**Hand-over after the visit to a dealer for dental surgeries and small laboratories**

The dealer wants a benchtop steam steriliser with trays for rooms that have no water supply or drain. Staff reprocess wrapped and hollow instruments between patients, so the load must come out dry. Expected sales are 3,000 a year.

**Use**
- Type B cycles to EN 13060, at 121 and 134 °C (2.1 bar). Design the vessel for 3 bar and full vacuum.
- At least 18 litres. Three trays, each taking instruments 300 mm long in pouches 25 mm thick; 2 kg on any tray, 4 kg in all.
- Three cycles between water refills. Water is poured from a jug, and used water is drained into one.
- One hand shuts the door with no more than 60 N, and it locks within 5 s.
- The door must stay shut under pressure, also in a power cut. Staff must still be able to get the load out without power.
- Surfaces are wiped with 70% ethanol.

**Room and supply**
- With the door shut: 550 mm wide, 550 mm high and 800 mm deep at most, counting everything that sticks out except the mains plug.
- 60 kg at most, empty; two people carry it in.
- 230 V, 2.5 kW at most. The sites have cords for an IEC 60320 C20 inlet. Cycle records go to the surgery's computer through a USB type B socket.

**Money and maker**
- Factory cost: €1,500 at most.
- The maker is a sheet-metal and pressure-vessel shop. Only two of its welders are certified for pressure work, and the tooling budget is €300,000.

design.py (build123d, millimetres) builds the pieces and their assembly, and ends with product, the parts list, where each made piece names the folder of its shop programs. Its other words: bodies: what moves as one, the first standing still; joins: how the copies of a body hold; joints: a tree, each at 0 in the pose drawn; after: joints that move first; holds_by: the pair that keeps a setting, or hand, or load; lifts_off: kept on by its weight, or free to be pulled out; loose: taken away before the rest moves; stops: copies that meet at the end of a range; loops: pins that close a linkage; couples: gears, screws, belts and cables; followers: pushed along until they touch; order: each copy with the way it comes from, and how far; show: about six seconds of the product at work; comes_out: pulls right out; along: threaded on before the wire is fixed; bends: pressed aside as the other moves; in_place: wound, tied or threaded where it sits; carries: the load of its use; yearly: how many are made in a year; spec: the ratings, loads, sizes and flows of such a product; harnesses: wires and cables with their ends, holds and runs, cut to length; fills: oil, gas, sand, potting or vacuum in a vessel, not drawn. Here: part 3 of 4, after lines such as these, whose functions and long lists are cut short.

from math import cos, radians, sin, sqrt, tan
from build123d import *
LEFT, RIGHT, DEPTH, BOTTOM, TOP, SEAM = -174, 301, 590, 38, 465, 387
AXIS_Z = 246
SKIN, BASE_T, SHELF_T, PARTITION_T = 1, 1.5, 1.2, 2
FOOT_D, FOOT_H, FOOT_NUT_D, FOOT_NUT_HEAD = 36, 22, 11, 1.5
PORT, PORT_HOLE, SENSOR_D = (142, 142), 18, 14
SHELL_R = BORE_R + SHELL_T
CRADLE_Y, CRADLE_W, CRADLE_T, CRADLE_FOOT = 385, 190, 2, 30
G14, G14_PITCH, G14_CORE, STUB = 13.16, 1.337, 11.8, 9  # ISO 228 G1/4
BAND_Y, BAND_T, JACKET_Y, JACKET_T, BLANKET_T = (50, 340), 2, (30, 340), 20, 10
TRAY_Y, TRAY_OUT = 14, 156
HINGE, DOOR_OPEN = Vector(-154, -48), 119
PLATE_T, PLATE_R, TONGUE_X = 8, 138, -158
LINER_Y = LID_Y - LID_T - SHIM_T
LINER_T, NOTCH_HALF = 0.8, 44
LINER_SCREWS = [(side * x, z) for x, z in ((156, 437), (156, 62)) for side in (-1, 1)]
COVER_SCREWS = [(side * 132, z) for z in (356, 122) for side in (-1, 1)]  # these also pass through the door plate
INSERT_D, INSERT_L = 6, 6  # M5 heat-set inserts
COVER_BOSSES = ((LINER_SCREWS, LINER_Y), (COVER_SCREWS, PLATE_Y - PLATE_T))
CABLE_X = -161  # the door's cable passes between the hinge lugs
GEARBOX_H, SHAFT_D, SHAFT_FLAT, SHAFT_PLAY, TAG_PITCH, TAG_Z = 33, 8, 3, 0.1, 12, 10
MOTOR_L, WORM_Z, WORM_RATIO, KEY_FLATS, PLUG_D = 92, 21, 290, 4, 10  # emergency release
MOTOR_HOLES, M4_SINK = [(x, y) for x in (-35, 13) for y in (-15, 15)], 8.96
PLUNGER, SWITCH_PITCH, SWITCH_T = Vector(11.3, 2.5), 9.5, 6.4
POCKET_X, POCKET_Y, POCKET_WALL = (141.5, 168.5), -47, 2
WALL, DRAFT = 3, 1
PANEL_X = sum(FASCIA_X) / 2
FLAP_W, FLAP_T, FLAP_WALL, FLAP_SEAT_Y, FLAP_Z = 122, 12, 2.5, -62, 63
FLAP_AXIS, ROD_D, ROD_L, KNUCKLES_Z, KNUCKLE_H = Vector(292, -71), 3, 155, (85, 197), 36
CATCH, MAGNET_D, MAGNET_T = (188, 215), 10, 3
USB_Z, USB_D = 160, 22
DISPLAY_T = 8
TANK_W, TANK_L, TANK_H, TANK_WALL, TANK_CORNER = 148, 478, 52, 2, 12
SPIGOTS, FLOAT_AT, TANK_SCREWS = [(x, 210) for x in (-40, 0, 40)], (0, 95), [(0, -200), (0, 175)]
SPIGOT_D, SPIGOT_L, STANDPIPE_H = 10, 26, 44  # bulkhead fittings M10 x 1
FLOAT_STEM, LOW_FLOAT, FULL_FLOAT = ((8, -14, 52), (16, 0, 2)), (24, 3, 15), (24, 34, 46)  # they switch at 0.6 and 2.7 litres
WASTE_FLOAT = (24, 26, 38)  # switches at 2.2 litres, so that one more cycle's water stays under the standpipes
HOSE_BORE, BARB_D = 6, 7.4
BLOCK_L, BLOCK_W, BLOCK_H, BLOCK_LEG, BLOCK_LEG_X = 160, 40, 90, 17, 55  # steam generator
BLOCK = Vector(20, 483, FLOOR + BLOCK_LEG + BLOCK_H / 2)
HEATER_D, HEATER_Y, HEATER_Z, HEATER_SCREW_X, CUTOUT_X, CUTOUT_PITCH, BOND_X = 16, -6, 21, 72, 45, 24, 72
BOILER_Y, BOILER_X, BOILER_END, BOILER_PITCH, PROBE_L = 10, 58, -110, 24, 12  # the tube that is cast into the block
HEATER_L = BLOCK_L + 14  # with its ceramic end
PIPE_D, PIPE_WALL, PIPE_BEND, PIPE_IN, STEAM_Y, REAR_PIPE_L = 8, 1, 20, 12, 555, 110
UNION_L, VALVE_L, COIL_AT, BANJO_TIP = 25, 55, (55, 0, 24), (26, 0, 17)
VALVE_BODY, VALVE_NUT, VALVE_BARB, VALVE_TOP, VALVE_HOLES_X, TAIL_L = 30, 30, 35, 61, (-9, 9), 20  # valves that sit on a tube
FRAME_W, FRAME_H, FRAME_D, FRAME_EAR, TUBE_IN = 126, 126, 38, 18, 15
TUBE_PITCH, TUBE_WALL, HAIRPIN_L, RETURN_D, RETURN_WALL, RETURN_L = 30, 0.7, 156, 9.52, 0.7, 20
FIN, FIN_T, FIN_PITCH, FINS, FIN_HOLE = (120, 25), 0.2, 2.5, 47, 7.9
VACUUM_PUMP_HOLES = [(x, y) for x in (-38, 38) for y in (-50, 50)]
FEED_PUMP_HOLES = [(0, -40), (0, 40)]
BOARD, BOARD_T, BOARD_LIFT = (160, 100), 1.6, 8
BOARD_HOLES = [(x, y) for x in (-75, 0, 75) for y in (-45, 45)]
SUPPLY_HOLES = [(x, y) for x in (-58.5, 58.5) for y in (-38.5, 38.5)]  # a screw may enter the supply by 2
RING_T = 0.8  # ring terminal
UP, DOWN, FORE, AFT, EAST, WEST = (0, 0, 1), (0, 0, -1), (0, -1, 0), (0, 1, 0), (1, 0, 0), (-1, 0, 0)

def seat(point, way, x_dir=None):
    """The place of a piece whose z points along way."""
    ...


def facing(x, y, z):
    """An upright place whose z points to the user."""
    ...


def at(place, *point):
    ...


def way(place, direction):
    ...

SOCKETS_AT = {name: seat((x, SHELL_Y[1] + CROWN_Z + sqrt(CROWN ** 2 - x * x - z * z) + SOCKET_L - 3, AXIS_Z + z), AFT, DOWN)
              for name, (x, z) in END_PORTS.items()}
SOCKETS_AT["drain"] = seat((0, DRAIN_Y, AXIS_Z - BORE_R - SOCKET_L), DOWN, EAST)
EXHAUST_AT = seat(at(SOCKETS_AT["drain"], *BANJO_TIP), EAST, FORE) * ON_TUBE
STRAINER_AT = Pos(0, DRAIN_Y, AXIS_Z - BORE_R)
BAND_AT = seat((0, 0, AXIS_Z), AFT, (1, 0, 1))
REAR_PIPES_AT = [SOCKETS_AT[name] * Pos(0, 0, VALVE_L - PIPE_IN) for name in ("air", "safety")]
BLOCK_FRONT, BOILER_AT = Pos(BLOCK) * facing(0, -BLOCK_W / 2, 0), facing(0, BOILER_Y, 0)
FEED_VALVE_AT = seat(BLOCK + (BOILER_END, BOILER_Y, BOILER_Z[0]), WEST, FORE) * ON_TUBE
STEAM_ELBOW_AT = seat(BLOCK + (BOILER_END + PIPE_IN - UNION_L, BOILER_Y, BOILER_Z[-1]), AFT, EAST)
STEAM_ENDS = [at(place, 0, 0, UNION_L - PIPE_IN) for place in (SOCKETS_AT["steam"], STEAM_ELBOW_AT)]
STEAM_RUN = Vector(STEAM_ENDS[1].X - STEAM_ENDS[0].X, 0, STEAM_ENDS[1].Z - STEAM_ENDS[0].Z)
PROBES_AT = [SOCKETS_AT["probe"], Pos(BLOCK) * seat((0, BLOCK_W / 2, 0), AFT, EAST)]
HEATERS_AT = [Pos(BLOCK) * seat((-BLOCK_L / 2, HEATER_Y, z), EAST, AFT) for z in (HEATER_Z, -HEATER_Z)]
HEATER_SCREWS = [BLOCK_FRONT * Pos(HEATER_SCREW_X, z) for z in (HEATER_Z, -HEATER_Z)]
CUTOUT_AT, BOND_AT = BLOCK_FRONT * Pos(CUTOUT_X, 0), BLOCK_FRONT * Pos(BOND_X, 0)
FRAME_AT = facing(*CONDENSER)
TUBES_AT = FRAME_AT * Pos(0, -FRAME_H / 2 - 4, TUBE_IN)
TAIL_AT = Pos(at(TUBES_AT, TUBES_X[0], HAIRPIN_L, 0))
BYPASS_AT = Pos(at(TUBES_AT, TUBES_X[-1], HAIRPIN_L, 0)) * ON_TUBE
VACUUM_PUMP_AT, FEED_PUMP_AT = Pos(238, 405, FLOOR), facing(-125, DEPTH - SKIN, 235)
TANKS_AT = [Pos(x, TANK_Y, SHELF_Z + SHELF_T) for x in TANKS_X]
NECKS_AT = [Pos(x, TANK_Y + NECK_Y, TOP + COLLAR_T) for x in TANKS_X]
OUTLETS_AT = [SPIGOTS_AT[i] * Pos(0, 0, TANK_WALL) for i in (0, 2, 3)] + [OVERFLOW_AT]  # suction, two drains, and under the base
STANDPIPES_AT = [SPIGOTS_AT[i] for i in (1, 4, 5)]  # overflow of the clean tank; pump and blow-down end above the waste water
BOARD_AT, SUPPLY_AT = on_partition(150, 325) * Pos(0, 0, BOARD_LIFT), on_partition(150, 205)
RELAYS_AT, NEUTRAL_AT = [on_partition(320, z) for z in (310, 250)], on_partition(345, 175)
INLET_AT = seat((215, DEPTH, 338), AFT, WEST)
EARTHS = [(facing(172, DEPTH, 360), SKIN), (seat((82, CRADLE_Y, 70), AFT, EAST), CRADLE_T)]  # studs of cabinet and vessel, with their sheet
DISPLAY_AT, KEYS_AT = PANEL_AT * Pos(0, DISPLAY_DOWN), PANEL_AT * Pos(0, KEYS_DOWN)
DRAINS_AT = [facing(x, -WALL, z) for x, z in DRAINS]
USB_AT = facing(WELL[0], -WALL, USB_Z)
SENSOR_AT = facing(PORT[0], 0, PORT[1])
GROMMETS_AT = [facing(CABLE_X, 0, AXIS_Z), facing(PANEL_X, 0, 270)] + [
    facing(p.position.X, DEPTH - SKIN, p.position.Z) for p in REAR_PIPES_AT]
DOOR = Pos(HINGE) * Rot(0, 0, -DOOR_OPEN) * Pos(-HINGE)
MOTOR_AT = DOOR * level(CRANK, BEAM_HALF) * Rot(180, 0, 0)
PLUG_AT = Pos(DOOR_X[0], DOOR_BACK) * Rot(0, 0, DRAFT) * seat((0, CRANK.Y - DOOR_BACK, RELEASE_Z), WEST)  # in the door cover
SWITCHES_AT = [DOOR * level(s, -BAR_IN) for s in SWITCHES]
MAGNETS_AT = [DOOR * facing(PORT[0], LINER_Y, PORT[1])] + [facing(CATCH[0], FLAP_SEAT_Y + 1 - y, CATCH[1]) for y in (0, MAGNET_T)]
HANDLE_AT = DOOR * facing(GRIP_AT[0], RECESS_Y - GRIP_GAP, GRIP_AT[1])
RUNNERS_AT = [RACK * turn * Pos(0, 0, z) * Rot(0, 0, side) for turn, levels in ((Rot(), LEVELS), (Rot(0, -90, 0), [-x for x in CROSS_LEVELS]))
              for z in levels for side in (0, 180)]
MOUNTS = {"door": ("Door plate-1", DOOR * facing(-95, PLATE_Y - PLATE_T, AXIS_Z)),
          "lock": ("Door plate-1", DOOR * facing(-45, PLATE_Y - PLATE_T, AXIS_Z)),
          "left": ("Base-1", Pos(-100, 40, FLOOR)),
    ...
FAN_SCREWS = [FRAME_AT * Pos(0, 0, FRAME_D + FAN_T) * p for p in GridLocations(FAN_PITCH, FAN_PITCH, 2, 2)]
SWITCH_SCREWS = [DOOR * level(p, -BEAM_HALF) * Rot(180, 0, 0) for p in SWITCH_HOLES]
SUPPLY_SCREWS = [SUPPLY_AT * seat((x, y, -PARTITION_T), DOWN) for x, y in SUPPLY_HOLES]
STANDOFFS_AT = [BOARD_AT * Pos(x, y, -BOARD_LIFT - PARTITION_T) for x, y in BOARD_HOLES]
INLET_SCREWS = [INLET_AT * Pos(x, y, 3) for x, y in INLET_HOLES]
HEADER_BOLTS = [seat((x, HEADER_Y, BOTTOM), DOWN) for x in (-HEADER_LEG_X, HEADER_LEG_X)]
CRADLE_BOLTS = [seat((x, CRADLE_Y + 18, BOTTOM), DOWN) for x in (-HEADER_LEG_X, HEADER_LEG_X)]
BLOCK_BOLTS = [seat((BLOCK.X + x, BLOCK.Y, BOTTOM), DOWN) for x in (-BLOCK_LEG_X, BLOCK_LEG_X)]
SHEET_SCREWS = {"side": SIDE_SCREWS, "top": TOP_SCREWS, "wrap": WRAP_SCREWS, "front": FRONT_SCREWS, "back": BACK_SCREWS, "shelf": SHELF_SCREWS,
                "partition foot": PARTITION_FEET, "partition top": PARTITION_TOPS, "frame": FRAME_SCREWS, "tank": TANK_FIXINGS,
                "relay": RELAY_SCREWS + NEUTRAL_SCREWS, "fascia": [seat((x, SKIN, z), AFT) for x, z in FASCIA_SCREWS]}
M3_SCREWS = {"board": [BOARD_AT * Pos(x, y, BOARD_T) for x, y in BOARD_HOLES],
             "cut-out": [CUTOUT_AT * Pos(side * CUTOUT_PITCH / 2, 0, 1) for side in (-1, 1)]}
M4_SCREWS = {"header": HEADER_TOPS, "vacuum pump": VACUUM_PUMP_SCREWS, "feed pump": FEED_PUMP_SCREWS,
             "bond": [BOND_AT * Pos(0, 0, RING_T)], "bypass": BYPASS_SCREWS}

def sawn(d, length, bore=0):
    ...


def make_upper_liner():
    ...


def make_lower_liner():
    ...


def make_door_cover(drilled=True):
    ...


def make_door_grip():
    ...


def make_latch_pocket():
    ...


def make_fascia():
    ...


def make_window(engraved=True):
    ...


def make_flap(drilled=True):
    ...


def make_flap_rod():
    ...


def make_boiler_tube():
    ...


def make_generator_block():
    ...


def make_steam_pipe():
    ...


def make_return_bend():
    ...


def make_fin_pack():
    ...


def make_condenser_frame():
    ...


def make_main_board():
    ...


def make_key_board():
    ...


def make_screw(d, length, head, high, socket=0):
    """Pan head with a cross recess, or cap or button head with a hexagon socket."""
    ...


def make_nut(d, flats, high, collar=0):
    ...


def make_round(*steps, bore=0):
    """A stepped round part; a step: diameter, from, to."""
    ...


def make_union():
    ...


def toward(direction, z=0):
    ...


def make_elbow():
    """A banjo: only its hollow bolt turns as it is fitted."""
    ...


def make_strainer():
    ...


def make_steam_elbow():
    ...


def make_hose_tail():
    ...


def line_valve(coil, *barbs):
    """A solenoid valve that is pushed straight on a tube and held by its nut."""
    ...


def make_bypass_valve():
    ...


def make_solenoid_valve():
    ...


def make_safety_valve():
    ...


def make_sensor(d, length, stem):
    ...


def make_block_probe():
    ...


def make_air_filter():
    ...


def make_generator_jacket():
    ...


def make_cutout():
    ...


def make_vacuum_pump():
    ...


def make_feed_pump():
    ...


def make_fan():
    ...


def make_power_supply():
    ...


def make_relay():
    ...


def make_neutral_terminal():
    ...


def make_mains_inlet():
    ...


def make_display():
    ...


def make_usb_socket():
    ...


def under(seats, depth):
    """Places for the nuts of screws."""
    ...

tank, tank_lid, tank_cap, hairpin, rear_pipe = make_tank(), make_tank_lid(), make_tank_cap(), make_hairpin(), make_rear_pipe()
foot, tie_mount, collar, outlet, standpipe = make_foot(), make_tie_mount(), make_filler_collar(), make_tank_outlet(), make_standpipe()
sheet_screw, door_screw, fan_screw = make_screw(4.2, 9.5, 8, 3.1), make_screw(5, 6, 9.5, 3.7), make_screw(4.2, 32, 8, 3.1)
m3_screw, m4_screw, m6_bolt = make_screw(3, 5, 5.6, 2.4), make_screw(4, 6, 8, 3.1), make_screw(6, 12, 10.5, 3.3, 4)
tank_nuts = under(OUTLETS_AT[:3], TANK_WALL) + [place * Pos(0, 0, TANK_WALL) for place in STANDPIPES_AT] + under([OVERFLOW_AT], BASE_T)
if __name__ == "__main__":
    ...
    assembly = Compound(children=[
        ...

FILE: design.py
        *[place * make_screw(2, 20, 3.8, 2, 1.5) for place in SWITCH_SCREWS],  # Switch screw
        *[place * make_nut(2, 4, 1.6) for place in under(SWITCH_SCREWS, PLATE_T + SWITCH_T)],  # Switch nut
        DOOR * make_door_cover(),  # Door cover-1
        DOOR * PLUG_AT * make_round((PLUG_D + 4, 0, 2), (PLUG_D + 0.4, -WALL - 1, 0)),  # Release plug-1
        HANDLE_AT * make_door_grip(),  # Door grip-1
        DOOR * facing(POCKET_X[0], LINER_Y, AXIS_Z) * make_latch_pocket(),  # Latch pocket-1
        DOOR * facing(0, LINER_Y + LINER_T, AXIS_Z) * make_upper_liner(),  # Upper liner-1
        DOOR * facing(0, LINER_Y + LINER_T, AXIS_Z) * make_lower_liner(),  # Lower liner-1
        *[DOOR * seat((x, LINER_Y + LINER_T, z), AFT) * door_screw for x, z in LINER_SCREWS],  # Liner screw
        *[DOOR * seat((x, LINER_Y + LINER_T, z), AFT) * make_screw(5, 20, 9.5, 3.7) for x, z in COVER_SCREWS],  # Cover screw
        *[DOOR * seat((x, y, z), AFT) * make_round((INSERT_D, -INSERT_L, 0), bore=5) for places, y in COVER_BOSSES for x, z in places],  # Insert
        *[place * sawn(MAGNET_D, MAGNET_T) for place in MAGNETS_AT],  # Magnet
        Pos() * make_fascia(),  # Fascia-1
        Pos() * make_window(),  # Window-1
        Pos() * make_flap(),  # Flap-1
        Pos(FLAP_AXIS.X, FLAP_AXIS.Y, FLAP_Z) * make_flap_rod(),  # Flap rod-1
        DISPLAY_AT * make_display(),  # Display-1
        KEYS_AT * make_key_board(),  # Key board-1
        SENSOR_AT * make_round((24, 0, 1.5), (PORT_HOLE, -SKIN, 0), (21, -2.5, -SKIN), bore=SENSOR_D - 0.2),  # Port grommet-1
        SENSOR_AT * make_round((SENSOR_D, -20, 0)),  # Door sensor-1
        *[place * make_round((14, 0, 1.5), (10, -SKIN, 0), (14, -2.5, -SKIN), bore=PIPE_D) for place in GROMMETS_AT],  # Grommet
        *[place * make_round((20, 0, 14), (12, -14, 0), (HOSE_BORE + 0.4, -24, -14), (BARB_D, -28, -24), bore=4) for place in DRAINS_AT],  # Drain coupling
        *[place * make_nut(12, 18, 6) for place in under(DRAINS_AT, WALL + SKIN)],  # Drain nut
        USB_AT * make_usb_socket(),  # USB socket-1
        USB_AT * toward(DOWN, -WALL - SKIN) * make_nut(USB_D, 26, 4),  # USB nut-1
        *[place * tank for place in TANKS_AT],  # Tank
        *[place * Pos(0, 0, TANK_H) * tank_lid for place in TANKS_AT],  # Tank top
        *[place * collar for place in NECKS_AT],  # Filler collar
        *[place * tank_cap for place in NECKS_AT],  # Tank cap
        *[place * outlet for place in OUTLETS_AT],  # Tank outlet
        *[place * standpipe for place in STANDPIPES_AT],  # Standpipe
        *[place * make_nut(SPIGOT_D, 14, 4) for place in tank_nuts],  # Tank nut
        TANKS_AT[0] * Pos(*FLOAT_AT, TANK_WALL) * make_round(*FLOAT_STEM, LOW_FLOAT, FULL_FLOAT),  # Float switch-1
        TANKS_AT[1] * Pos(*FLOAT_AT, TANK_WALL) * make_round(*FLOAT_STEM, WASTE_FLOAT),  # Waste float switch-1
        *[place * seat((*FLOAT_AT, 0), DOWN) * make_nut(8, 13, 4) for place in TANKS_AT],  # Float nut
        Pos(BLOCK) * make_generator_block(),  # Generator block-1
        Pos(BLOCK) * BOILER_AT * make_boiler_tube(),  # Boiler tube-1
        Pos(BLOCK) * make_generator_jacket(),  # Generator jacket-1
        *[place * make_round((HEATER_D - 0.04, 0, BLOCK_L), (14, BLOCK_L, HEATER_L)) for place in HEATERS_AT],  # Cartridge heater
        *[place * Pos(0, 0, 2) * make_round((4, -8, 0)) for place in HEATER_SCREWS],  # Block set screw
        CUTOUT_AT * make_cutout(),  # Thermal cut-out-1
        *[place * sawn(16, BLOCK_LEG, 5.5) for place in under(BLOCK_BOLTS, BASE_T)],  # Block spacer
        *[place * make_screw(5, 25, 8.5, 5, 4) for place in BLOCK_BOLTS],  # Block bolt
        SOCKETS_AT["steam"] * make_union(),  # Union-1
        STEAM_ELBOW_AT * make_steam_elbow(),  # Steam elbow-1
        seat((STEAM_ENDS[0].X, STEAM_Y, STEAM_ENDS[0].Z), STEAM_RUN.cross(Vector(AFT)), STEAM_RUN) * make_steam_pipe(),  # Steam pipe-1
        SOCKETS_AT["drain"] * make_elbow(),  # Elbow-1
        STRAINER_AT * make_strainer(),  # Strainer-1
        TAIL_AT * make_hose_tail(),  # Hose tail-1
        SOCKETS_AT["air"] * make_solenoid_valve(),  # Solenoid valve-1
        EXHAUST_AT * line_valve(EAST, toward(UP)),  # Exhaust valve-1
        FEED_VALVE_AT * line_valve(EAST, toward(WEST)),  # Feed valve-1
        BYPASS_AT * make_bypass_valve(),  # Bypass valve-1
        SOCKETS_AT["safety"] * make_safety_valve(),  # Safety valve-1
        SOCKETS_AT["pressure"] * make_sensor(22, 45, STUB),  # Pressure sensor-1
        SOCKETS_AT["interlock"] * make_sensor(27, 50, STUB),  # Pressure switch-1
        PROBES_AT[0] * make_sensor(10, 20, 35),  # Temperature probe-1
        PROBES_AT[1] * make_block_probe(),  # Block probe-1
        *[place * rear_pipe for place in REAR_PIPES_AT],  # Rear pipe
        REAR_PIPES_AT[0] * Pos(0, 0, REAR_PIPE_L - 14) * make_air_filter(),  # Air filter-1
        FRAME_AT * make_condenser_frame(),  # Condenser frame-1
        FRAME_AT * seat((0, -(FINS - 1) * FIN_PITCH / 2, TUBE_IN), AFT, EAST) * make_fin_pack(),  # Fin pack-1
        *[TUBES_AT * Pos(x, 0) * hairpin for x in (-TUBE_PITCH, TUBE_PITCH)],  # Hairpin tube
        TUBES_AT * Pos(0, HAIRPIN_L + RETURN_L - 8) * Rot(0, 0, 180) * make_return_bend(),  # Return bend-1
        FRAME_AT * Pos(0, 0, FRAME_D) * make_fan(),  # Fan-1
        *[place * fan_screw for place in FAN_SCREWS],  # Fan screw
        VACUUM_PUMP_AT * make_vacuum_pump(),  # Vacuum pump-1
        FEED_PUMP_AT * make_feed_pump(),  # Feed pump-1
        BOARD_AT * make_main_board(),  # Main board-1
        *[place * sawn(4.2, BOARD_LIFT + PARTITION_T, 3) for place in STANDOFFS_AT],  # Standoff
        SUPPLY_AT * make_power_supply(),  # Power supply-1
        *[place * make_screw(3, 4, 5.6, 2.4) for place in SUPPLY_SCREWS],  # Supply screw
        *[place * make_relay() for place in RELAYS_AT],  # Relay
        NEUTRAL_AT * make_neutral_terminal(),  # Neutral terminal-1
        INLET_AT * make_mains_inlet(),  # Mains inlet-1
        *[place * make_screw(2.9, 9.5, 5.5, 2.4) for place in INLET_SCREWS],  # Inlet screw
        *[place * sawn(4, 12) for place, _ in EARTHS],  # Earth stud
        *[place * Pos(0, 0, t + RING_T) * make_nut(4, 7, 3.2, 5) for place, t in EARTHS],  # Earth nut
        *[place * tie_mount for _, place in MOUNTS.values()],  # Tie mount
        *[place * sheet_screw for places in SHEET_SCREWS.values() for place in places],  # Sheet screw
        *[place * m3_screw for places in M3_SCREWS.values() for place in places],  # M3 screw
        *[place * m4_screw for places in M4_SCREWS.values() for place in places],  # M4 screw
        *[place * m6_bolt for place in HEADER_BOLTS + CRADLE_BOLTS],  # Vessel bolt
        *[place * make_nut(6, 10, 5.2, 7) for place in under(CRADLE_BOLTS, BASE_T + CRADLE_T)],  # Cradle nut
    ])


# The product

def copies(name, count, first=1):
    return [f"{name}-{i}" for i in range(first, first + count)]


def screws(*sets):
    """The copies in the named sets of screws."""
    found = []
    for name, kind in (("Sheet screw", SHEET_SCREWS), ("M3 screw", M3_SCREWS), ("M4 screw", M4_SCREWS)):
        owners = [key for key, places in kind.items() for _ in places]
        found += [f"{name}-{i}" for i, key in enumerate(owners, 1) if key in sets]
    return found


def put(what, direction=None, travel=30):
    step = {"put": [what] if isinstance(what, str) else what}
    return step | {"from": direction, "travel": travel} if direction else step


def group(name, *steps):
    return {"group": name, "steps": list(steps)}


def made(folder, material, finish=None, **more):
    return {"folder": folder, "material": material, "finish": finish or material, **more}


def unit(name, material, finish, grams, **more):
    return {"bought": name, "material": material, "finish": finish, "grams": grams, **more}


def thread(male, d, pitch, start, end):
    return {"male": male, "d": d, "pitch": pitch, "from": start, "to": end}


def tapped(d, pitch, places, depth):
    return [thread(False, d, pitch, (x, y, 0), (x, y, depth)) for x, y in places]


# Wiring and hoses

def wire_end(on, place, point, out, by="lead", row=None, pitch=None):
    """Where wires end on the copy that stands at place."""
    end = {"on": on, "by": by, "at": at(place, *point), "out": way(place, out), "row": row and way(place, row), "pitch": pitch}
    return {key: value for key, value in end.items() if value is not None}


def plug(ref, **more):
    return {"board": "Main board-1", "ref": ref, **more}


def tied(*names, lift=7.5):
    return {name: {"tie": f"Tie mount-{i}", "at": at(place, 0, 0, lift), "along": way(place, EAST)}
            for i, (name, (_, place)) in enumerate(MOUNTS.items(), 1) if name in names}


def breakout(point, along):
    return {"at": point, "along": along}


def pair(end, pin, nets, size, colours, amps, start="board"):
    """Two wires from neighbouring pins of the board's plug."""
    return [[net, f"{start}.{pin + i}", f"{end}.{i + 1}", f"{size} {colour}", amps] for i, (net, colour) in enumerate(zip(nets.split(), colours.split()))]


def hose(name, start, end, *via, braided=False):
    """Silicone hose 9 x 6, or braided 10 x 6 for pressure and vacuum; start and end: copy, point and way out."""
    # Each end goes 14 over its nipple, with an ear clamp behind the barb; the hose is drawn to the nipple's tip
    ends = {key: wire_end(on, Pos(), point, out, "fitting") for key, (on, point, out) in (("start", start), ("end", end))}
    return {"name": name, "after": "@front", "ends": ends, "holds": tied(*via, lift=9.1), "runs": [["start", *via, "end"]],
            "cables": [{"kind": "braided silicone hose" if braided else "silicone hose", "d": 10 if braided else 9, "from": "start", "to": "end"}]}


def port(on, place, length):
    return on, at(place, 0, 0, length), way(place, UP)


OUTLET_PORTS = [port(f"Tank outlet-{i}", place * toward(DOWN), SPIGOT_L + TANK_WALL) for i, place in enumerate(OUTLETS_AT, 1)]
STANDPIPE_PORTS = [port(f"Standpipe-{i}", place * toward(DOWN), SPIGOT_L) for i, place in enumerate(STANDPIPES_AT, 1)]
BYPASS_PORTS = [port("Bypass valve-1", BYPASS_AT * toward(FORE, z), VALVE_BARB) for z in (0, VALVE_TOP)]
VACUUM_PORTS = [("Vacuum pump-1", at(VACUUM_PUMP_AT, x, 45, 102), UP) for x in (22, -22)]
DRAIN_PORTS = [(f"Drain coupling-{i}", at(place, 0, 0, -28), AFT) for i, place in enumerate(DRAINS_AT, 1)]
FLOATS = ["Float switch-1", "Waste float switch-1"]
LIVE, NEUTRAL, EARTH = (f"1 mm2 silicone {colour}" for colour in ("brown", "blue", "green-yellow"))
MAIN_LIVE, MAIN_NEUTRAL, MAIN_EARTH = (wire.replace("1 mm2", "1.5 mm2") for wire in (LIVE, NEUTRAL, EARTH))
HARNESSES = [
    # The coated covers are earthed through their screws, whose seats are masked
    {"name": "Mains", "after": "@back",
     "ends": {"inlet": wire_end("Mains inlet-1", INLET_AT, (0, 0, -32), DOWN, "spade 6.3", FORE, 14),
              "stud": wire_end("Earth stud-1", EARTHS[0][0], (0, 0, SKIN), FORE, "ring M4", UP),
              "vessel": wire_end("Earth stud-2", EARTHS[1][0], (0, 0, CRADLE_T), EAST, "ring M4", UP),
              "bond": wire_end("Generator block-1", BOND_AT, (0, 0, 0), EAST, "ring M4", UP),
              "neutral": wire_end("Neutral terminal-1", NEUTRAL_AT, (10, 0, 7), EAST, "spring", AFT, 5.8),
              "supply": wire_end("Power supply-1", SUPPLY_AT, (79.5, -19, 14), EAST, "ferrule", AFT, 9.5),
              "cutout": wire_end("Thermal cut-out-1", CUTOUT_AT, (0, 0, 22), UP, "spade 6.3", AFT, 10),
              "band": wire_end("Band heater-1", BAND_AT, (SHELL_R + 14, 12, BAND_Y[1]), UP),
              **{f"relay{i}": wire_end(f"Relay-{i}", p, (30, 0, 18), EAST, "ferrule", AFT, 25.4) for i, p in enumerate(RELAYS_AT, 1)},
              **{f"heater{i}": wire_end(f"Cartridge heater-{i}", p, (0, 0, HEATER_L), UP) for i, p in enumerate(HEATERS_AT, 1)}},
     "holds": {"a": breakout((205, 485, 335), FORE), "b": breakout((190, 425, 280), DOWN), "c": breakout((185, 420, 215), DOWN),
               "d": breakout((165, 474, 125), WEST), **tied("mains")},
     "runs": [{"via": run, "cover": "sleeve"} for run in (  # a second insulation against the low-voltage wires
              ["inlet", 65, "a", 95, "b", 70, "c", 115, "d", 56, "heater1"], ["stud", 120, "a"], ["b", 85, "relay1"], ["b", 85, "relay2"],
              ["b", 170, (140, 425, 320), "band"], ["c", 85, "neutral"], ["c", 90, "mains", 115, "supply"],
              ["d", 75, "heater2"], ["d", 70, "bond"], ["d", 135, "vessel"], ["d", 155, (115, 410, 105), "cutout"])],
     "wires": [["L", "inlet.1", "relay1.1", MAIN_LIVE, 9.6], ["L", "relay1.1", "relay2.1", LIVE, 2.7], ["L", "relay2.1", "supply.1", LIVE, 0.5],
               ["STEAM", "relay1.2", "cutout.1", MAIN_LIVE, 7], ["BAND", "relay2.2", "band.1", LIVE, 2.2],
               ["HEAT", "cutout.2", "heater1.1", LIVE, 3.5], ["HEAT", "cutout.2", "heater2.1", LIVE, 3.5],
               *[["N", f"{end}.2", f"neutral.{i}", MAIN_NEUTRAL if end == "inlet" else NEUTRAL, amps]
                 for i, (end, amps) in enumerate((("inlet", 9.6), ("supply", 0.5), ("band", 2.2), ("heater1", 3.5), ("heater2", 3.5)), 1)],
               ["PE", "inlet.3", "stud.1", MAIN_EARTH], *[["PE", end, "stud.1", EARTH] for end in ("supply.3", "vessel.1")],
               ["PE", "supply.3", "bond.1", EARTH]]},
    {"name": "24 V", "after": "@electrics",
     "ends": {"board": plug("J1"), "supply": wire_end("Power supply-1", SUPPLY_AT, (79.5, 19, 14), EAST, "ferrule", AFT, 9.5)},
     "runs": [["board", 100, "supply"]], "wires": pair("supply", 1, "VIN GND", "AWG18", "red black", 4)},
    {"name": "Relay control", "after": "@electrics",
     "ends": {"board": plug("J3"),
              **{f"relay{i}": wire_end(f"Relay-{i}", p, (-30, 0, 18), WEST, "ferrule", AFT, 25.4) for i, p in enumerate(RELAYS_AT, 1)}},
     "holds": {"a": breakout((200, 235, 270), AFT)}, "runs": [["board", 90, "a", 75, "relay1"], ["a", 65, "relay2"]],
     "wires": pair("relay1", 1, "SAFE SSR1", "AWG24", "red orange", 0.02) + pair("relay2", 3, "+24V SSR2", "AWG24", "red violet", 0.02)},
    {"name": "Loads", "after": "@back",
     "ends": {"board": plug("J2"), "vacuum": wire_end("Vacuum pump-1", VACUUM_PUMP_AT, (0, -55, 64), UP),
              "feed": wire_end("Feed pump-1", FEED_PUMP_AT, (22, 0, 30), EAST), "fan": wire_end("Fan-1", FRAME_AT, (-40, 60, FRAME_D + 12), AFT),
              "air": wire_end("Solenoid valve-1", SOCKETS_AT["air"], COIL_AT, EAST), "exhaust": wire_end("Exhaust valve-1", EXHAUST_AT, (47, 0, 14), UP),
              "valves": plug("J8"), "water": wire_end("Feed valve-1", FEED_VALVE_AT, (40, 0, 14), UP),
              "bypass": wire_end("Bypass valve-1", BYPASS_AT, (0, -14, 30), FORE)},
     "holds": {"a": breakout((172, 450, 290), DOWN), **tied("loads", "back", lift=8)},
     "runs": [{"via": ["board", 195, "loads", 105, "a", 200, "back"], "cover": "ties"}, ["a", 240, "vacuum"], ["a", 130, "fan"],
              ["a", 330, (140, 410, 130), "exhaust"], ["back", 175, "feed"], ["back", 205, (-50, 510, 205), "air"],
              ["valves", 190, "loads"], ["a", 155, "bypass"], ["back", 355, (-60, 525, 200), (-140, 480, 130), "water"]],
     "wires": pair("vacuum", 1, "+24V VAC", "AWG20 silicone", "red black", 2.1) + pair("feed", 3, "SAFE FEED", "AWG22 silicone", "red white", 0.9)
     + pair("exhaust", 5, "+24V EXH", "AWG22 silicone", "red grey", 0.35) + pair("air", 7, "+24V AIR", "AWG22 silicone", "red violet", 0.35)
     + pair("fan", 9, "+24V FAN", "AWG22 silicone", "red orange", 0.2)
     + pair("water", 1, "SAFE WATER", "AWG22 silicone", "red blue", 0.35, "valves") + pair("bypass", 3, "+24V DRAW", "AWG22 silicone", "red brown", 0.35, "valves")},

    {"name": "Sensors", "after": "@tanks",
     "ends": {"board": plug("J4"), "wall": wire_end("Band heater-1", BAND_AT, (SHELL_R + 14, -12, BAND_Y[1]), UP),
              "pressure": wire_end("Pressure sensor-1", SOCKETS_AT["pressure"], (0, 0, 45), UP),
              "interlock": wire_end("Pressure switch-1", SOCKETS_AT["interlock"], (0, 0, 50), UP),  # cuts the lock motor's supply
              **{f"probe{i}": wire_end(name, p, (0, 0, 20), UP) for i, (name, p) in enumerate(zip(("Temperature probe-1", "Block probe-1"), PROBES_AT), 1)},
              **{f"float{i}": wire_end(name, p, (*FLOAT_AT, TANK_WALL - 14), DOWN)
                 for i, (name, p) in enumerate(zip(FLOATS, TANKS_AT), 1)}},
     "holds": {"a": breakout((60, 470, 355), AFT), "b": breakout((70, 535, 315), DOWN), **tied("sensors", "deck")},
     "runs": [{"via": ["board", 220, "sensors", 105, "deck", 70, "a", 85, "b"], "cover": "ties"}, ["deck", 140, "wall"], ["b", 150, "interlock"],
              ["a", 180, "float1"], ["a", 60, "float2"], ["b", 45, "pressure"], ["b", 125, "probe1"], ["b", 245, (30, 550, 170), "probe2"]],
     "wires": [wire for i, (end, net) in enumerate((("probe1", "T1"), ("probe2", "T2"), ("wall", "T3"), ("float2", "FULL")))
               for wire in pair(end, 2 * i + 1, f"{net} GND", "AWG26 PTFE", "white black", 0.01)]
     + pair("float1", 9, "LOW BRIM GND", "AWG26 PTFE", "white blue black", 0.01)
     + pair("pressure", 12, "+5V PRESS GND", "AWG26 PTFE", "red yellow black", 0.01)
     + pair("interlock", 15, "+24V VLOCK", "AWG24 PTFE", "red orange", 0.6)},
    {"name": "Panel", "after": "@front",
     "ends": {"board": plug("J6", fitted_in_place=True), "keys": {"board": "Key board-1", "ref": "J1", "after": "Key board-1"},
              "display": wire_end("Display-1", DISPLAY_AT, (0, 20, DISPLAY_T), UP)},
     "holds": {"a": breakout((PANEL_X, -20, 275), AFT)},
     "runs": [["board", 165, (PANEL_X, 10, 270), "a", 100, "display"], ["a", 60, "keys"]],
     "wires": pair("display", 1, "+5V GND TX RX", "AWG26", "red black green white", 0.2) + pair("keys", 5, "+5V GND SDA SCL", "AWG26", "red black blue yellow", 0.01)},
    {"name": "USB", "after": "@front", "ends": {"board": plug("J9"), "socket": wire_end("USB socket-1", USB_AT, (0, 0, -22), DOWN)},
     "runs": [{"via": ["board", 205, (225, 70, 250), "socket"], "cover": "twisted"}], "wires": pair("socket", 1, "DM DP GND", "AWG26", "white green black", 0.01)},
    {"name": "Door", "after": "Hinge clip-1",
     "ends": {"board": plug("J5", fitted_in_place=True), "shut": wire_end("Door sensor-1", SENSOR_AT, (0, 0, -20), DOWN),
              "motor": wire_end("Lock motor-1", MOTOR_AT, (-MOTOR_L - 8, 0, -TAG_Z), WEST, "solder", AFT, TAG_PITCH),
              **{f"switch{i}": wire_end(f"Limit switch-{i}", p, (-9.3, -4, SWITCH_T / 2), WEST, "solder", AFT, 8) for i, p in enumerate(SWITCHES_AT, 1)}},
     "holds": tied("lock", "door", "post", "left", "right"),
     "runs": [["motor", 110, at(DOOR, -8, -74, AXIS_Z + 30), "lock", 55, "door"],
              *[[end, 155, at(DOOR, 0, -52, AXIS_Z - 14), "lock"] for end in ("switch1", "switch2")],
              {"via": ["door", 170, (-140, -46, AXIS_Z), (CABLE_X, -6, AXIS_Z), "post"], "cover": "sleeve"},
              {"via": ["post", 260, "left", 220, "right", 320, (190, 45, 150), "board"], "cover": "ties"}, ["right", 130, "shut"]],
     "wires": pair("motor", 1, "MOT1 MOT2", "AWG26 silicone", "red blue", 0.6) + pair("switch2", 4, "LOCKED GND", "AWG26 silicone", "yellow black", 0.04)
     + pair("switch1", 3, "OPEN", "AWG26 silicone", "white", 0.01) + pair("shut", 6, "SHUT +5V", "AWG26 silicone", "grey red", 0.04)
     + [["GND", "switch2.2", "switch1.2", "AWG26 silicone black", 0.01]]},
    hose("Suction hose", OUTLET_PORTS[0], ("Feed pump-1", at(FEED_PUMP_AT, 0, 58, 30), UP), 83),
    hose("Feed hose", ("Feed pump-1", at(FEED_PUMP_AT, 0, -62, 30), DOWN), port("Feed valve-1", FEED_VALVE_AT * toward(WEST), VALVE_BARB), 136, braided=True),
    hose("Exhaust hose", port("Exhaust valve-1", EXHAUST_AT, VALVE_BARB), port("Hose tail-1", TAIL_AT, TAIL_L), 415, (138, 420, 150), (145, 495, 300), braided=True),
    # At rest the bypass valve leads steam and condensate past the pump; it changes over only below 0.1 bar
    hose("Blow-down hose", BYPASS_PORTS[1], STANDPIPE_PORTS[2], 235, (215, 490, 305), (135, 530, 320), braided=True),
    hose("Vacuum hose", BYPASS_PORTS[0], VACUUM_PORTS[0], 170, braided=True),
    hose("Waste hose", VACUUM_PORTS[1], STANDPIPE_PORTS[1], 310),
    hose("Overflow hose", STANDPIPE_PORTS[0], OUTLET_PORTS[3], 320, (-88, 555, 294), (-80, 572, 160)),
    hose("Clean drain", OUTLET_PORTS[1], DRAIN_PORTS[0], 690, (10, 545, 275), (195, 480, 190), (212, 330, 130), "clean", 185),
    hose("Waste drain", OUTLET_PORTS[2], DRAIN_PORTS[1], 650, (110, 555, 290), (238, 480, 210), (252, 330, 135), "waste", 185),
]

STAINLESS, ZINC_SHEET, CASING = "stainless steel 304", "galvanised steel DX51D", "PC-ABS V0"
WHITE_PAINT, WHITE, BLUE, BLACK = "#e8e7e2 paint", "#e8e7e2 plastic", "#0555a5 plastic", "black plastic"
STUB_THREAD = [thread(True, G14, G14_PITCH, (0, 0, 0), (0, 0, -STUB))]
FLOAT_THREAD = [thread(True, 8, 1.25, (0, 0, 0), (0, 0, -14))]
LOCK_MOTOR = "self-locking worm gear motor 58 x 40, 24 V 10 rpm 3.5 N m 15 W, 290:1, rear shaft with 4 mm hexagon socket"
MICROSWITCH = "microswitch with long-stroke plunger, 3.5 mm travel, 20 x 10, 5 A"
INWARD, OUTWARD, TO_LATCH = way(DOOR, AFT), way(DOOR, FORE), way(DOOR, EAST)
SHUT = {"lower tray": -TRAY_OUT, "door": DOOR_OPEN}
FLAP_OPEN = 93
WORKING_BAR, DESIGN_BAR = 2.1, 3
AJAR = DOOR_OPEN - 0.9  # from here the hook draws the door in
RACK_WIRES = copies("Runner", len(RUNNERS_AT)) + copies("Guide rod", len(RUNNERS_AT))

product = {
    "name": "Benchtop autoclave",
    "yearly": 3000,
    "pieces": {
        "Base": made("base", ZINC_SHEET, "zinc steel"),
        "Front sheet": made("front_sheet", STAINLESS, "chrome"),
        "Back panel": made("back_panel", ZINC_SHEET, "zinc steel"),
        "Top cover": made("top_cover", "steel DC01", WHITE_PAINT),
        "Right panel": made("right_panel", "steel DC01", WHITE_PAINT),
        "Left panel": made("left_panel", "steel DC01", WHITE_PAINT),
        "Tank deck": made("shelf", ZINC_SHEET, "zinc steel"),
        "Partition": made("partition", "aluminium 5052-H32"),
        "Chamber shell": made("shell", STAINLESS),
        "Dished end": made("dished_end", STAINLESS),
        "Rim": made("rim", STAINLESS),
        "Port boss": made("socket", STAINLESS),
        "Header plate": made("header", STAINLESS),
        "Cradle": made("cradle", STAINLESS),
        "Hinge lug": made("hinge_lug", STAINLESS),
        "Latch fork": made("latch_fork", STAINLESS),
        "Latch pin": made("latch_pin", "stainless steel 17-4PH"),
        "Roller": made("roller", "stainless steel 440C"),
        "Rack hoop": made("hoop", STAINLESS),
        "Runner": made("runner", STAINLESS),
        "Guide rod": made("guide_wire", STAINLESS),
        "Backstop": made("backstop", STAINLESS),
        "Rack stop": made("rack_stop", STAINLESS),
        "Rack peg": made("rack_peg", STAINLESS),
        "Rack pad": made("rack_pad", "silicone", "#c9c7c0 rubber"),
        "Tray": made("tray", "aluminium 3003-H14", "anodised aluminium"),
        "Lid": made("lid", STAINLESS, "chrome"),
        "Gasket": made("gasket", "silicone", "#a4aaac rubber"),
        "Lid boss": made("lid_boss", STAINLESS),
        "Lid shim": made("lid_shim", STAINLESS),
        "Thermal break": made("thermal_break", "GPO-3 laminate", "#d9d6cc plastic"),
        "Door plate": made("door_plate", "structural steel S355", "zinc steel"),
        "Upper bar": made("upper_bar", "structural steel S355", "zinc steel"),
        "Lower bar": made("lower_bar", "structural steel S355", "zinc steel"),
        "Hinge pin": made("hinge_pin", "stainless steel 17-4PH"),
        "Hinge trim": made("hinge_trim", STAINLESS),
        "Hook": made("hook", "stainless steel 17-4PH"),
        "Hook pin": made("hook_pin", "stainless steel 17-4PH"),
        "Hook spacer": made("hook_spacer", "brass C260"),
        "Crank": made("crank", "brass C360"),
        "Door cover": made("door_cover", CASING, WHITE),
        "Door grip": made("door_grip", CASING, WHITE),
        "Latch pocket": made("latch_pocket", "PBT-GF30", WHITE),
        "Upper liner": made("upper_liner", STAINLESS, "chrome"),
        "Lower liner": made("lower_liner", STAINLESS, "chrome"),
        "Fascia": made("fascia", CASING, BLUE),
        "Window": made("window", "PET", "#1e1e1e plastic"),
        "Flap": made("flap", CASING, BLUE),
        "Flap rod": made("flap_rod", STAINLESS),
        "Tank": made("tank", "PP", "white plastic"),
        "Tank top": made("tank_lid", "PP", "white plastic"),
        "Tank cap": made("tank_cap", "silicone", "grey rubber"),
        "Filler collar": made("filler_collar", "silicone", "grey rubber"),
        "Generator block": made("generator_block", "aluminium A356"),
        "Boiler tube": made("boiler_tube", STAINLESS),
        "Steam pipe": made("steam_pipe", STAINLESS),
        "Rear pipe": made("rear_pipe", STAINLESS),
        "Condenser frame": made("condenser_frame", ZINC_SHEET, "zinc steel"),
        "Fin pack": made("fin_pack", "aluminium 1050-H14"),
        "Hairpin tube": made("hairpin", "copper"),
        "Return bend": made("return_bend", "copper"),
        "Main board": made("main_board", "FR4", "green plastic"),
        "Key board": made("key_board", "FR4", BLACK),
        **{name: {"bought": size} for name, size in {
            "Sheet screw": "TAPPING 4.2x9.5", "Fan screw": "TAPPING 4.2x32", "Liner screw": "ISO7045 M5x6", "Insert": "INSERT M5x6",
            "Cover screw": "ISO7045 M5x20", "Inlet screw": "TAPPING 2.9x9.5", "M3 screw": "ISO7045 M3x5",
            "Supply screw": "ISO7045 M3x4", "M4 screw": "ISO7045 M4x6",
            "Trim screw": "ISO7045 M5x6", "Switch screw": "ISO4762 M2x20", "Motor screw": "ISO10642 M4x12", "Stop screw": "ISO4762 M5x8",
            "Block bolt": "ISO4762 M5x25", "Vessel bolt": "ISO7380 M6x12", "Switch nut": "ISO4032 M2",
            "Block set screw": "ISO4026 M4x8", "Crank pin": "ISO2338 6x40", "Buffer pin": "ISO2338 8x60",
            "Earth nut": "ISO10511 M4", "Cradle nut": "ISO7040 M6", "Float nut": "ISO4035 M8", "Drain nut": "ISO4035 M12",
            "Latch clip": "DIN6799 6", "Hinge clip": "DIN6799 8", "Hook clip": "DIN6799 12", "Magnet": "MAGNET 10x3",
            "Standoff": "STANDOFF M3x10", "Earth stud": "STUD M4x12"}.items()},
        "Foot": unit("adjustable foot, ribbed, 36 across, M8 stud", "PA6", BLACK, 40,
                     threads=[thread(True, 8, 1.25, (0, 0, BOTTOM - FOOT_NUT_HEAD), (0, 0, BOTTOM + 18))]),
        "Lid screw": unit("ISO 7379 shoulder screw, shoulder 10 x 20, thread M8", "steel", "blackened steel", 25, threads=[thread(True, 8, 1.25, (0, 0, 0), (0, 0, -13))]),
        "Lid buffer": unit("silicone spring sleeve 16 x 10 x 11, 50 Shore A", "silicone", "red rubber", 2),
        "Rivet nut": unit("blind rivet nut M8, as set", "steel", "zinc steel", 6, threads=[thread(False, 8, 1.25, (0, 0, -FOOT_NUT_HEAD), (0, 0, 12))]),
        "Hinge bush": unit("flanged bush 12 x 14 x 9, PTFE-lined", "bronze", "bronze", 4),
        "Plain hinge bush": unit("wrapped bush 12 x 14 x 10, PTFE-lined", "bronze", "bronze", 3),
        "Hook bush": unit("wrapped bush 14 x 16 x 15, PTFE-lined", "bronze", "bronze", 5),
        "Crank bush": unit("oiled sintered bronze sleeve 16 x 22 s7 x 16", "bronze", "bronze", 19),
        "Grommet": unit("silicone grommet 10 x 8, 1 mm panel", "silicone", "black rubber", 1),
        "Port grommet": unit("silicone grommet 18 x 14, 1 mm panel", "silicone", "#8c8c88 rubber", 2),
        "Release plug": unit("silicone blanking plug for a 10 mm hole", "silicone", "#e8e7e2 rubber", 1),
        "Tie mount": unit("adhesive cable tie mount 19 x 19", "PA6", "white plastic", 1),
        "Block spacer": unit("steatite spacer 16 x 5.5 x 17", "steatite ceramic", "white ceramic", 8),
        "Band heater": unit("laced silicone band heater 251 x 290, 230 V 500 W, with Pt1000 thermostat and 200 C thermal cut-out", "silicone", "orange rubber", 600),
        "Chamber jacket": unit("glass-fibre insulation blanket, foil-faced, 20 thick", "mineral felt", "aluminium", 500),
        "End jacket": unit("glass-fibre insulation blanket, foil-faced, 10 thick, sewn to a cap", "mineral felt", "aluminium", 100),
        "Generator jacket": unit("glass-fibre insulation blanket, foil-faced, 10 thick", "mineral felt", "aluminium", 40),
        "Cartridge heater": unit("heating cartridge with ceramic end, 16 x 160, 230 V 800 W", STAINLESS, STAINLESS, 140),
        "Thermal cut-out": unit("ceramic bimetal thermal cut-out, 250 C, hand reset, 10 A", "steatite ceramic", "white ceramic", 8),
        "Union": unit("compression union G1/4 for 8 mm tube", "stainless steel 316", STAINLESS, 35, threads=STUB_THREAD),
        "Steam elbow": unit("compression elbow for 8 mm tube, metal ferrules", "stainless steel 316", STAINLESS, 45),
        "Hose tail": unit("solder-on barb, 8 mm tube to hose of 6 bore", "brass", "brass", 6),
        "Elbow": unit("banjo elbow G1/4 with 8 mm standpipe", "stainless steel 316", STAINLESS, 60, threads=STUB_THREAD),
        "Strainer": unit("mesh strainer G1/4, screwed in by hand", "stainless steel 316", STAINLESS, 8, threads=[thread(True, G14, G14_PITCH, (0, 0, 0), (0, 0, -5))]),
        "Solenoid valve": unit("steam solenoid valve 2/2, G1/4 to 8 mm compression, 180 C, 24 V 8 W", "stainless steel 316", BLACK, 220, threads=STUB_THREAD),
        # Without current the exhaust is open to the vented waste tank, so the chamber comes to room pressure in a power cut
        "Exhaust valve": unit("steam solenoid valve 2/2, normally open, 8 mm compression to 6 mm barb, 180 C, 24 V 8 W", "stainless steel 316", BLACK, 220),
        "Feed valve": unit("water solenoid valve 2/2, normally closed, direct-acting, vacuum-tight, 6 mm barb to 8 mm compression, 180 C, 24 V 8 W",
                           "stainless steel 316", BLACK, 220),
        "Bypass valve": unit("steam solenoid valve 3/2, seats 4 and 1.5, 8 mm compression to 6 mm barbs, 180 C, 24 V 8 W", "stainless steel 316", BLACK, 240,
                             threads=[thread(False, 4, 0.7, (x, VALVE_BODY / 2, 0), (x, VALVE_BODY / 2 - 7, 0)) for x in VALVE_HOLES_X]),
        "Safety valve": unit("safety relief valve 2.7 bar, G1/4 to 8 mm compression", "stainless steel 316", STAINLESS, 90, threads=STUB_THREAD),
        "Pressure sensor": unit("pressure sensor 0 to 5 bar absolute, 150 C, G1/4, 5 V", "stainless steel 316", STAINLESS, 70, threads=STUB_THREAD),
        "Pressure switch": unit("steam pressure switch, opens above 0.1 bar, G1/4, 2 A", "stainless steel 316", STAINLESS, 90, threads=STUB_THREAD),
        "Temperature probe": unit("Pt1000 temperature probe G1/4", "stainless steel 316", STAINLESS, 35, threads=STUB_THREAD),
        "Block probe": unit("Pt1000 temperature probe M6, 400 C", "stainless steel 316", STAINLESS, 12, threads=[thread(True, 6, 1, (0, 0, 0), (0, 0, -PROBE_L))]),
        "Air filter": unit("bacterial air filter capsule 0.3 um, push-on for 8 mm tube", "PP", "white plastic", 15),
        "Vacuum pump": unit("diaphragm vacuum pump, -0.9 bar, on rubber mounts, 24 V 50 W", "aluminium", "aluminium", 1600,
                            threads=tapped(4, 0.7, VACUUM_PUMP_HOLES, 6)),
        "Feed pump": unit("vibrating water pump 150 ml/min with check valve, on rubber mounts, 24 V 20 W", "PA6-GF30", BLACK, 400,
                          threads=tapped(4, 0.7, FEED_PUMP_HOLES, 6)),
        "Fan": unit("axial fan 120 x 120 x 25, 24 V 4 W", "PBT-GF30", BLACK, 170),
        "Drain coupling": unit("self-closing quick coupling, M12 bulkhead, 6 mm barb", "acetal (POM)", "white plastic", 8,
                               threads=[thread(True, 12, 1.75, (0, 0, 0), (0, 0, -14))]),
        "Float switch": unit("reed float switch M8 with gasket, two floats, at 9 and 40", "PP", "white plastic", 16, threads=FLOAT_THREAD),
        "Waste float switch": unit("reed float switch M8 with gasket, one float, at 32", "PP", "white plastic", 12, threads=FLOAT_THREAD),
        "Tank outlet": unit("bulkhead fitting M10 x 1 with gasket and 6 mm barb", "PVDF", "white plastic", 3, threads=[thread(True, SPIGOT_D, 1, (0, 0, 0), (0, 0, -10))]),
        "Standpipe": unit("bulkhead standpipe M10 x 1, 44 high, with gasket and 6 mm barb", "PVDF", "white plastic", 6,
                          threads=[thread(True, SPIGOT_D, 1, (0, 0, 0), (0, 0, 10))]),
        "Tank nut": unit("bulkhead nut M10 x 1", "PVDF", "white plastic", 1, threads=tapped(SPIGOT_D, 1, [(0, 0)], 4)),
        "USB socket": unit("USB-B panel socket M22 x 1, with lead", "PA6", BLACK, 14, threads=[thread(True, USB_D, 1, (0, 0, 0), (0, 0, -22))]),
        "USB nut": unit("panel nut M22 x 1", "PA6", BLACK, 1, threads=tapped(USB_D, 1, [(0, 0)], 4)),
        "Door sensor": unit("reed sensor 14 x 20", "PBT-GF30", BLACK, 6),
        "Lock motor": unit(LOCK_MOTOR, "zinc alloy", "zinc alloy", 390, threads=tapped(4, 0.7, MOTOR_HOLES, -6)),
        "Motor shaft": unit(LOCK_MOTOR, "steel", "steel", 19),
        "Worm shaft": unit(LOCK_MOTOR, "steel", "steel", 23),
        "Limit switch": unit(MICROSWITCH, "pbt", BLACK, 1.6),
        "Switch plunger": unit(MICROSWITCH, "pbt", "red plastic", 0.02),
        "Display": unit("TFT display module 3.9 inch, serial, 5 V 1 W", "glass", "#8a8984 plastic", 70),
        "Power supply": unit("enclosed power supply 24 V 150 W, 6.5 A, 159 x 97 x 30", "aluminium", "aluminium", 480, threads=tapped(3, 0.5, SUPPLY_HOLES, 4)),
        "Relay": unit("solid state relay 25 A, 24 to 380 V AC, control 3 to 32 V DC", "PBT-GF30 V0", "white plastic", 103),
        "Neutral terminal": unit("lever terminal, 5 conductors, 32 A, in its carrier", "PA6 V0", "orange plastic", 12),
        "Mains inlet": unit("IEC appliance inlet C20, 16 A, with two-pole switch and 12 A thermal circuit breaker, screwed", "PA6 V0", BLACK, 60),
    },
    "bodies": {
        "cabinet": ["Base-1"],
        "door": ["Door plate-1", "Upper bar-1", "Lower bar-1", "Lid-1", "Gasket-1", "Lid boss-1", "Lid screw-1", "Lid buffer-1",
                 "Lid shim-1", "Thermal break-1", "Crank bush-1", "Hinge trim-1", "Trim screw-1", *copies("Switch nut", 4),
                 "Hook pin-1", "Hook clip-1", "Lock motor-1", "Door cover-1", "Door grip-1", "Latch pocket-1", "Upper liner-1", "Lower liner-1",
                 "Magnet-1", *copies("Insert", 8), "Plain hinge bush-1", "Hinge bush-1", *copies("Stop screw", 2), *copies("Hook spacer", 2), *copies("Motor screw", 4),
                 *copies("Limit switch", 2), *copies("Switch screw", 4), *copies("Liner screw", 4), *copies("Cover screw", 4), *copies("Tie mount", 2)],
        "hook": ["Hook-1", "Hook bush-1"],
        "crank": ["Crank-1", "Crank pin-1", "Motor shaft-1"],  # the shaft's flat drives the crank with 0.1 of play
        "worm": ["Worm shaft-1"],
        "release plug": ["Release plug-1"],
        "open plunger": ["Switch plunger-1"],
        "locked plunger": ["Switch plunger-2"],
        "roller": ["Roller-1"],
        "rack": [*copies("Rack hoop", 2), *RACK_WIRES, "Backstop-1", "Rack stop-1", *copies("Rack peg", 8), *copies("Rack pad", 8)],
        "upper tray": ["Tray-1"],
        "lower tray": ["Tray-2"],
        "flap": ["Flap-1", "Flap rod-1", "Magnet-3"],
        "filler cap": ["Tank cap-1"],
    },
    "joins": [
        # TIG welds of the vessel and the lid, MAG welds of the door beam
        *[[piece, "Chamber shell-1", "weld"] for piece in ("Rim-1", "Dished end-1", "Header plate-1", "Cradle-1", "Port boss-7")],
        *[[boss, "Dished end-1", "weld"] for boss in copies("Port boss", 6)],
        *[[piece, "Header plate-1", "weld"] for piece in ("Rim-1", "Hinge lug-1", "Hinge lug-2", "Latch fork-1")],
        ["Lid boss-1", "Lid-1", "weld"], ["Upper bar-1", "Door plate-1", "weld"], ["Lower bar-1", "Door plate-1", "weld"],
        # Resistance welds of the rack
        *[[wire, hoop, "weld"] for wire in RACK_WIRES for hoop in copies("Rack hoop", 2)],
        ["Backstop-1", "Rack hoop-2", "weld"], ["Rack stop-1", "Rack hoop-2", "weld"],
        *[[f"Rack peg-{i + 1}", f"Rack hoop-{i % 2 + 1}", "weld"] for i in range(8)],
        *[[f"Rack pad-{i}", f"Rack peg-{i}", "press"] for i in range(1, 9)],
        ["Tray-3", "Top cover-1", "rests"],
        # Hot-plate welds of the tanks
        ["Tank top-1", "Tank-1", "weld"], ["Tank top-2", "Tank-2", "weld"],
        ["Tank cap-2", "Tank top-2", "press"],  # it pulls out by hand like the filler cap
        ["Filler collar-1", "Tank top-1", "press"], ["Filler collar-2", "Tank top-2", "press"],
        ["Generator block-1", "Boiler tube-1", "overmould"],  # cast round it
        # The condenser's tubes are expanded into fins and frame, and return bend and hose tail are brazed by torch
        *[[tube, other, kind] for tube in copies("Hairpin tube", 2)
          for other, kind in (("Fin pack-1", "press"), ("Condenser frame-1", "crimp"), ("Return bend-1", "solder"))],
        ["Hose tail-1", "Hairpin tube-1", "solder"],
        # Ferrules under compression nuts, which can be undone
        ["Steam pipe-1", "Union-1", "crimp"], ["Steam pipe-1", "Steam elbow-1", "crimp"], ["Boiler tube-1", "Steam elbow-1", "crimp"],
        ["Boiler tube-1", "Feed valve-1", "crimp"], ["Elbow-1", "Exhaust valve-1", "crimp"], ["Hairpin tube-2", "Bypass valve-1", "crimp"],
        ["Rear pipe-1", "Solenoid valve-1", "crimp"], ["Rear pipe-2", "Safety valve-1", "crimp"], ["Air filter-1", "Rear pipe-1", "press"],
        ["Band heater-1", "Chamber shell-1", "tie"],  # laced through its eyelets
        ["Chamber jacket-1", "Chamber shell-1", "glue"], ["End jacket-1", "Dished end-1", "glue"],
        ["Generator jacket-1", "Generator block-1", "glue"],  # the jackets are wrapped and closed with foil tape
        *[[nut, "Base-1", "crimp"] for nut in copies("Rivet nut", 4)],
        # Standoffs and studs clinch themselves into the sheet, and wrapped bushes are sold oversize; all are drawn plain
        *[[standoff, "Partition-1", "press"] for standoff in copies("Standoff", len(BOARD_HOLES))],
        ["Earth stud-1", "Back panel-1", "press"], ["Earth stud-2", "Cradle-1", "press"],
        ["Buffer pin-1", "Header plate-1", "press"], ["Crank pin-1", "Crank-1", "press"],
        ["Plain hinge bush-1", "Upper bar-1", "press"], ["Hinge bush-1", "Lower bar-1", "press"], ["Gasket-1", "Lid-1", "press"],
        ["Hook bush-1", "Hook-1", "press"], ["Crank bush-1", "Upper bar-1", "press"], ["Flap rod-1", "Flap-1", "glue"],
        ["Door sensor-1", "Port grommet-1", "press"],  # it is set by sliding it in the grommet
        *[[insert, "Door cover-1", "press"] for insert in copies("Insert", 8)],  # knurled and melted in
        ["Door grip-1", "Door cover-1", "weld"],  # ultrasonic
        ["Latch pocket-1", "Upper bar-1", "glue"], ["Latch pocket-1", "Lower bar-1", "glue"],
        ["Magnet-1", "Door cover-1", "glue"], ["Magnet-2", "Fascia-1", "glue"], ["Magnet-3", "Flap-1", "glue"],
        *[[piece, "Window-1", "glue"] for piece in ("Fascia-1", "Display-1", "Key board-1")],
        *[[f"Tie mount-{i}", on, "glue"] for i, (on, _) in enumerate(MOUNTS.values(), 1)],
    ],
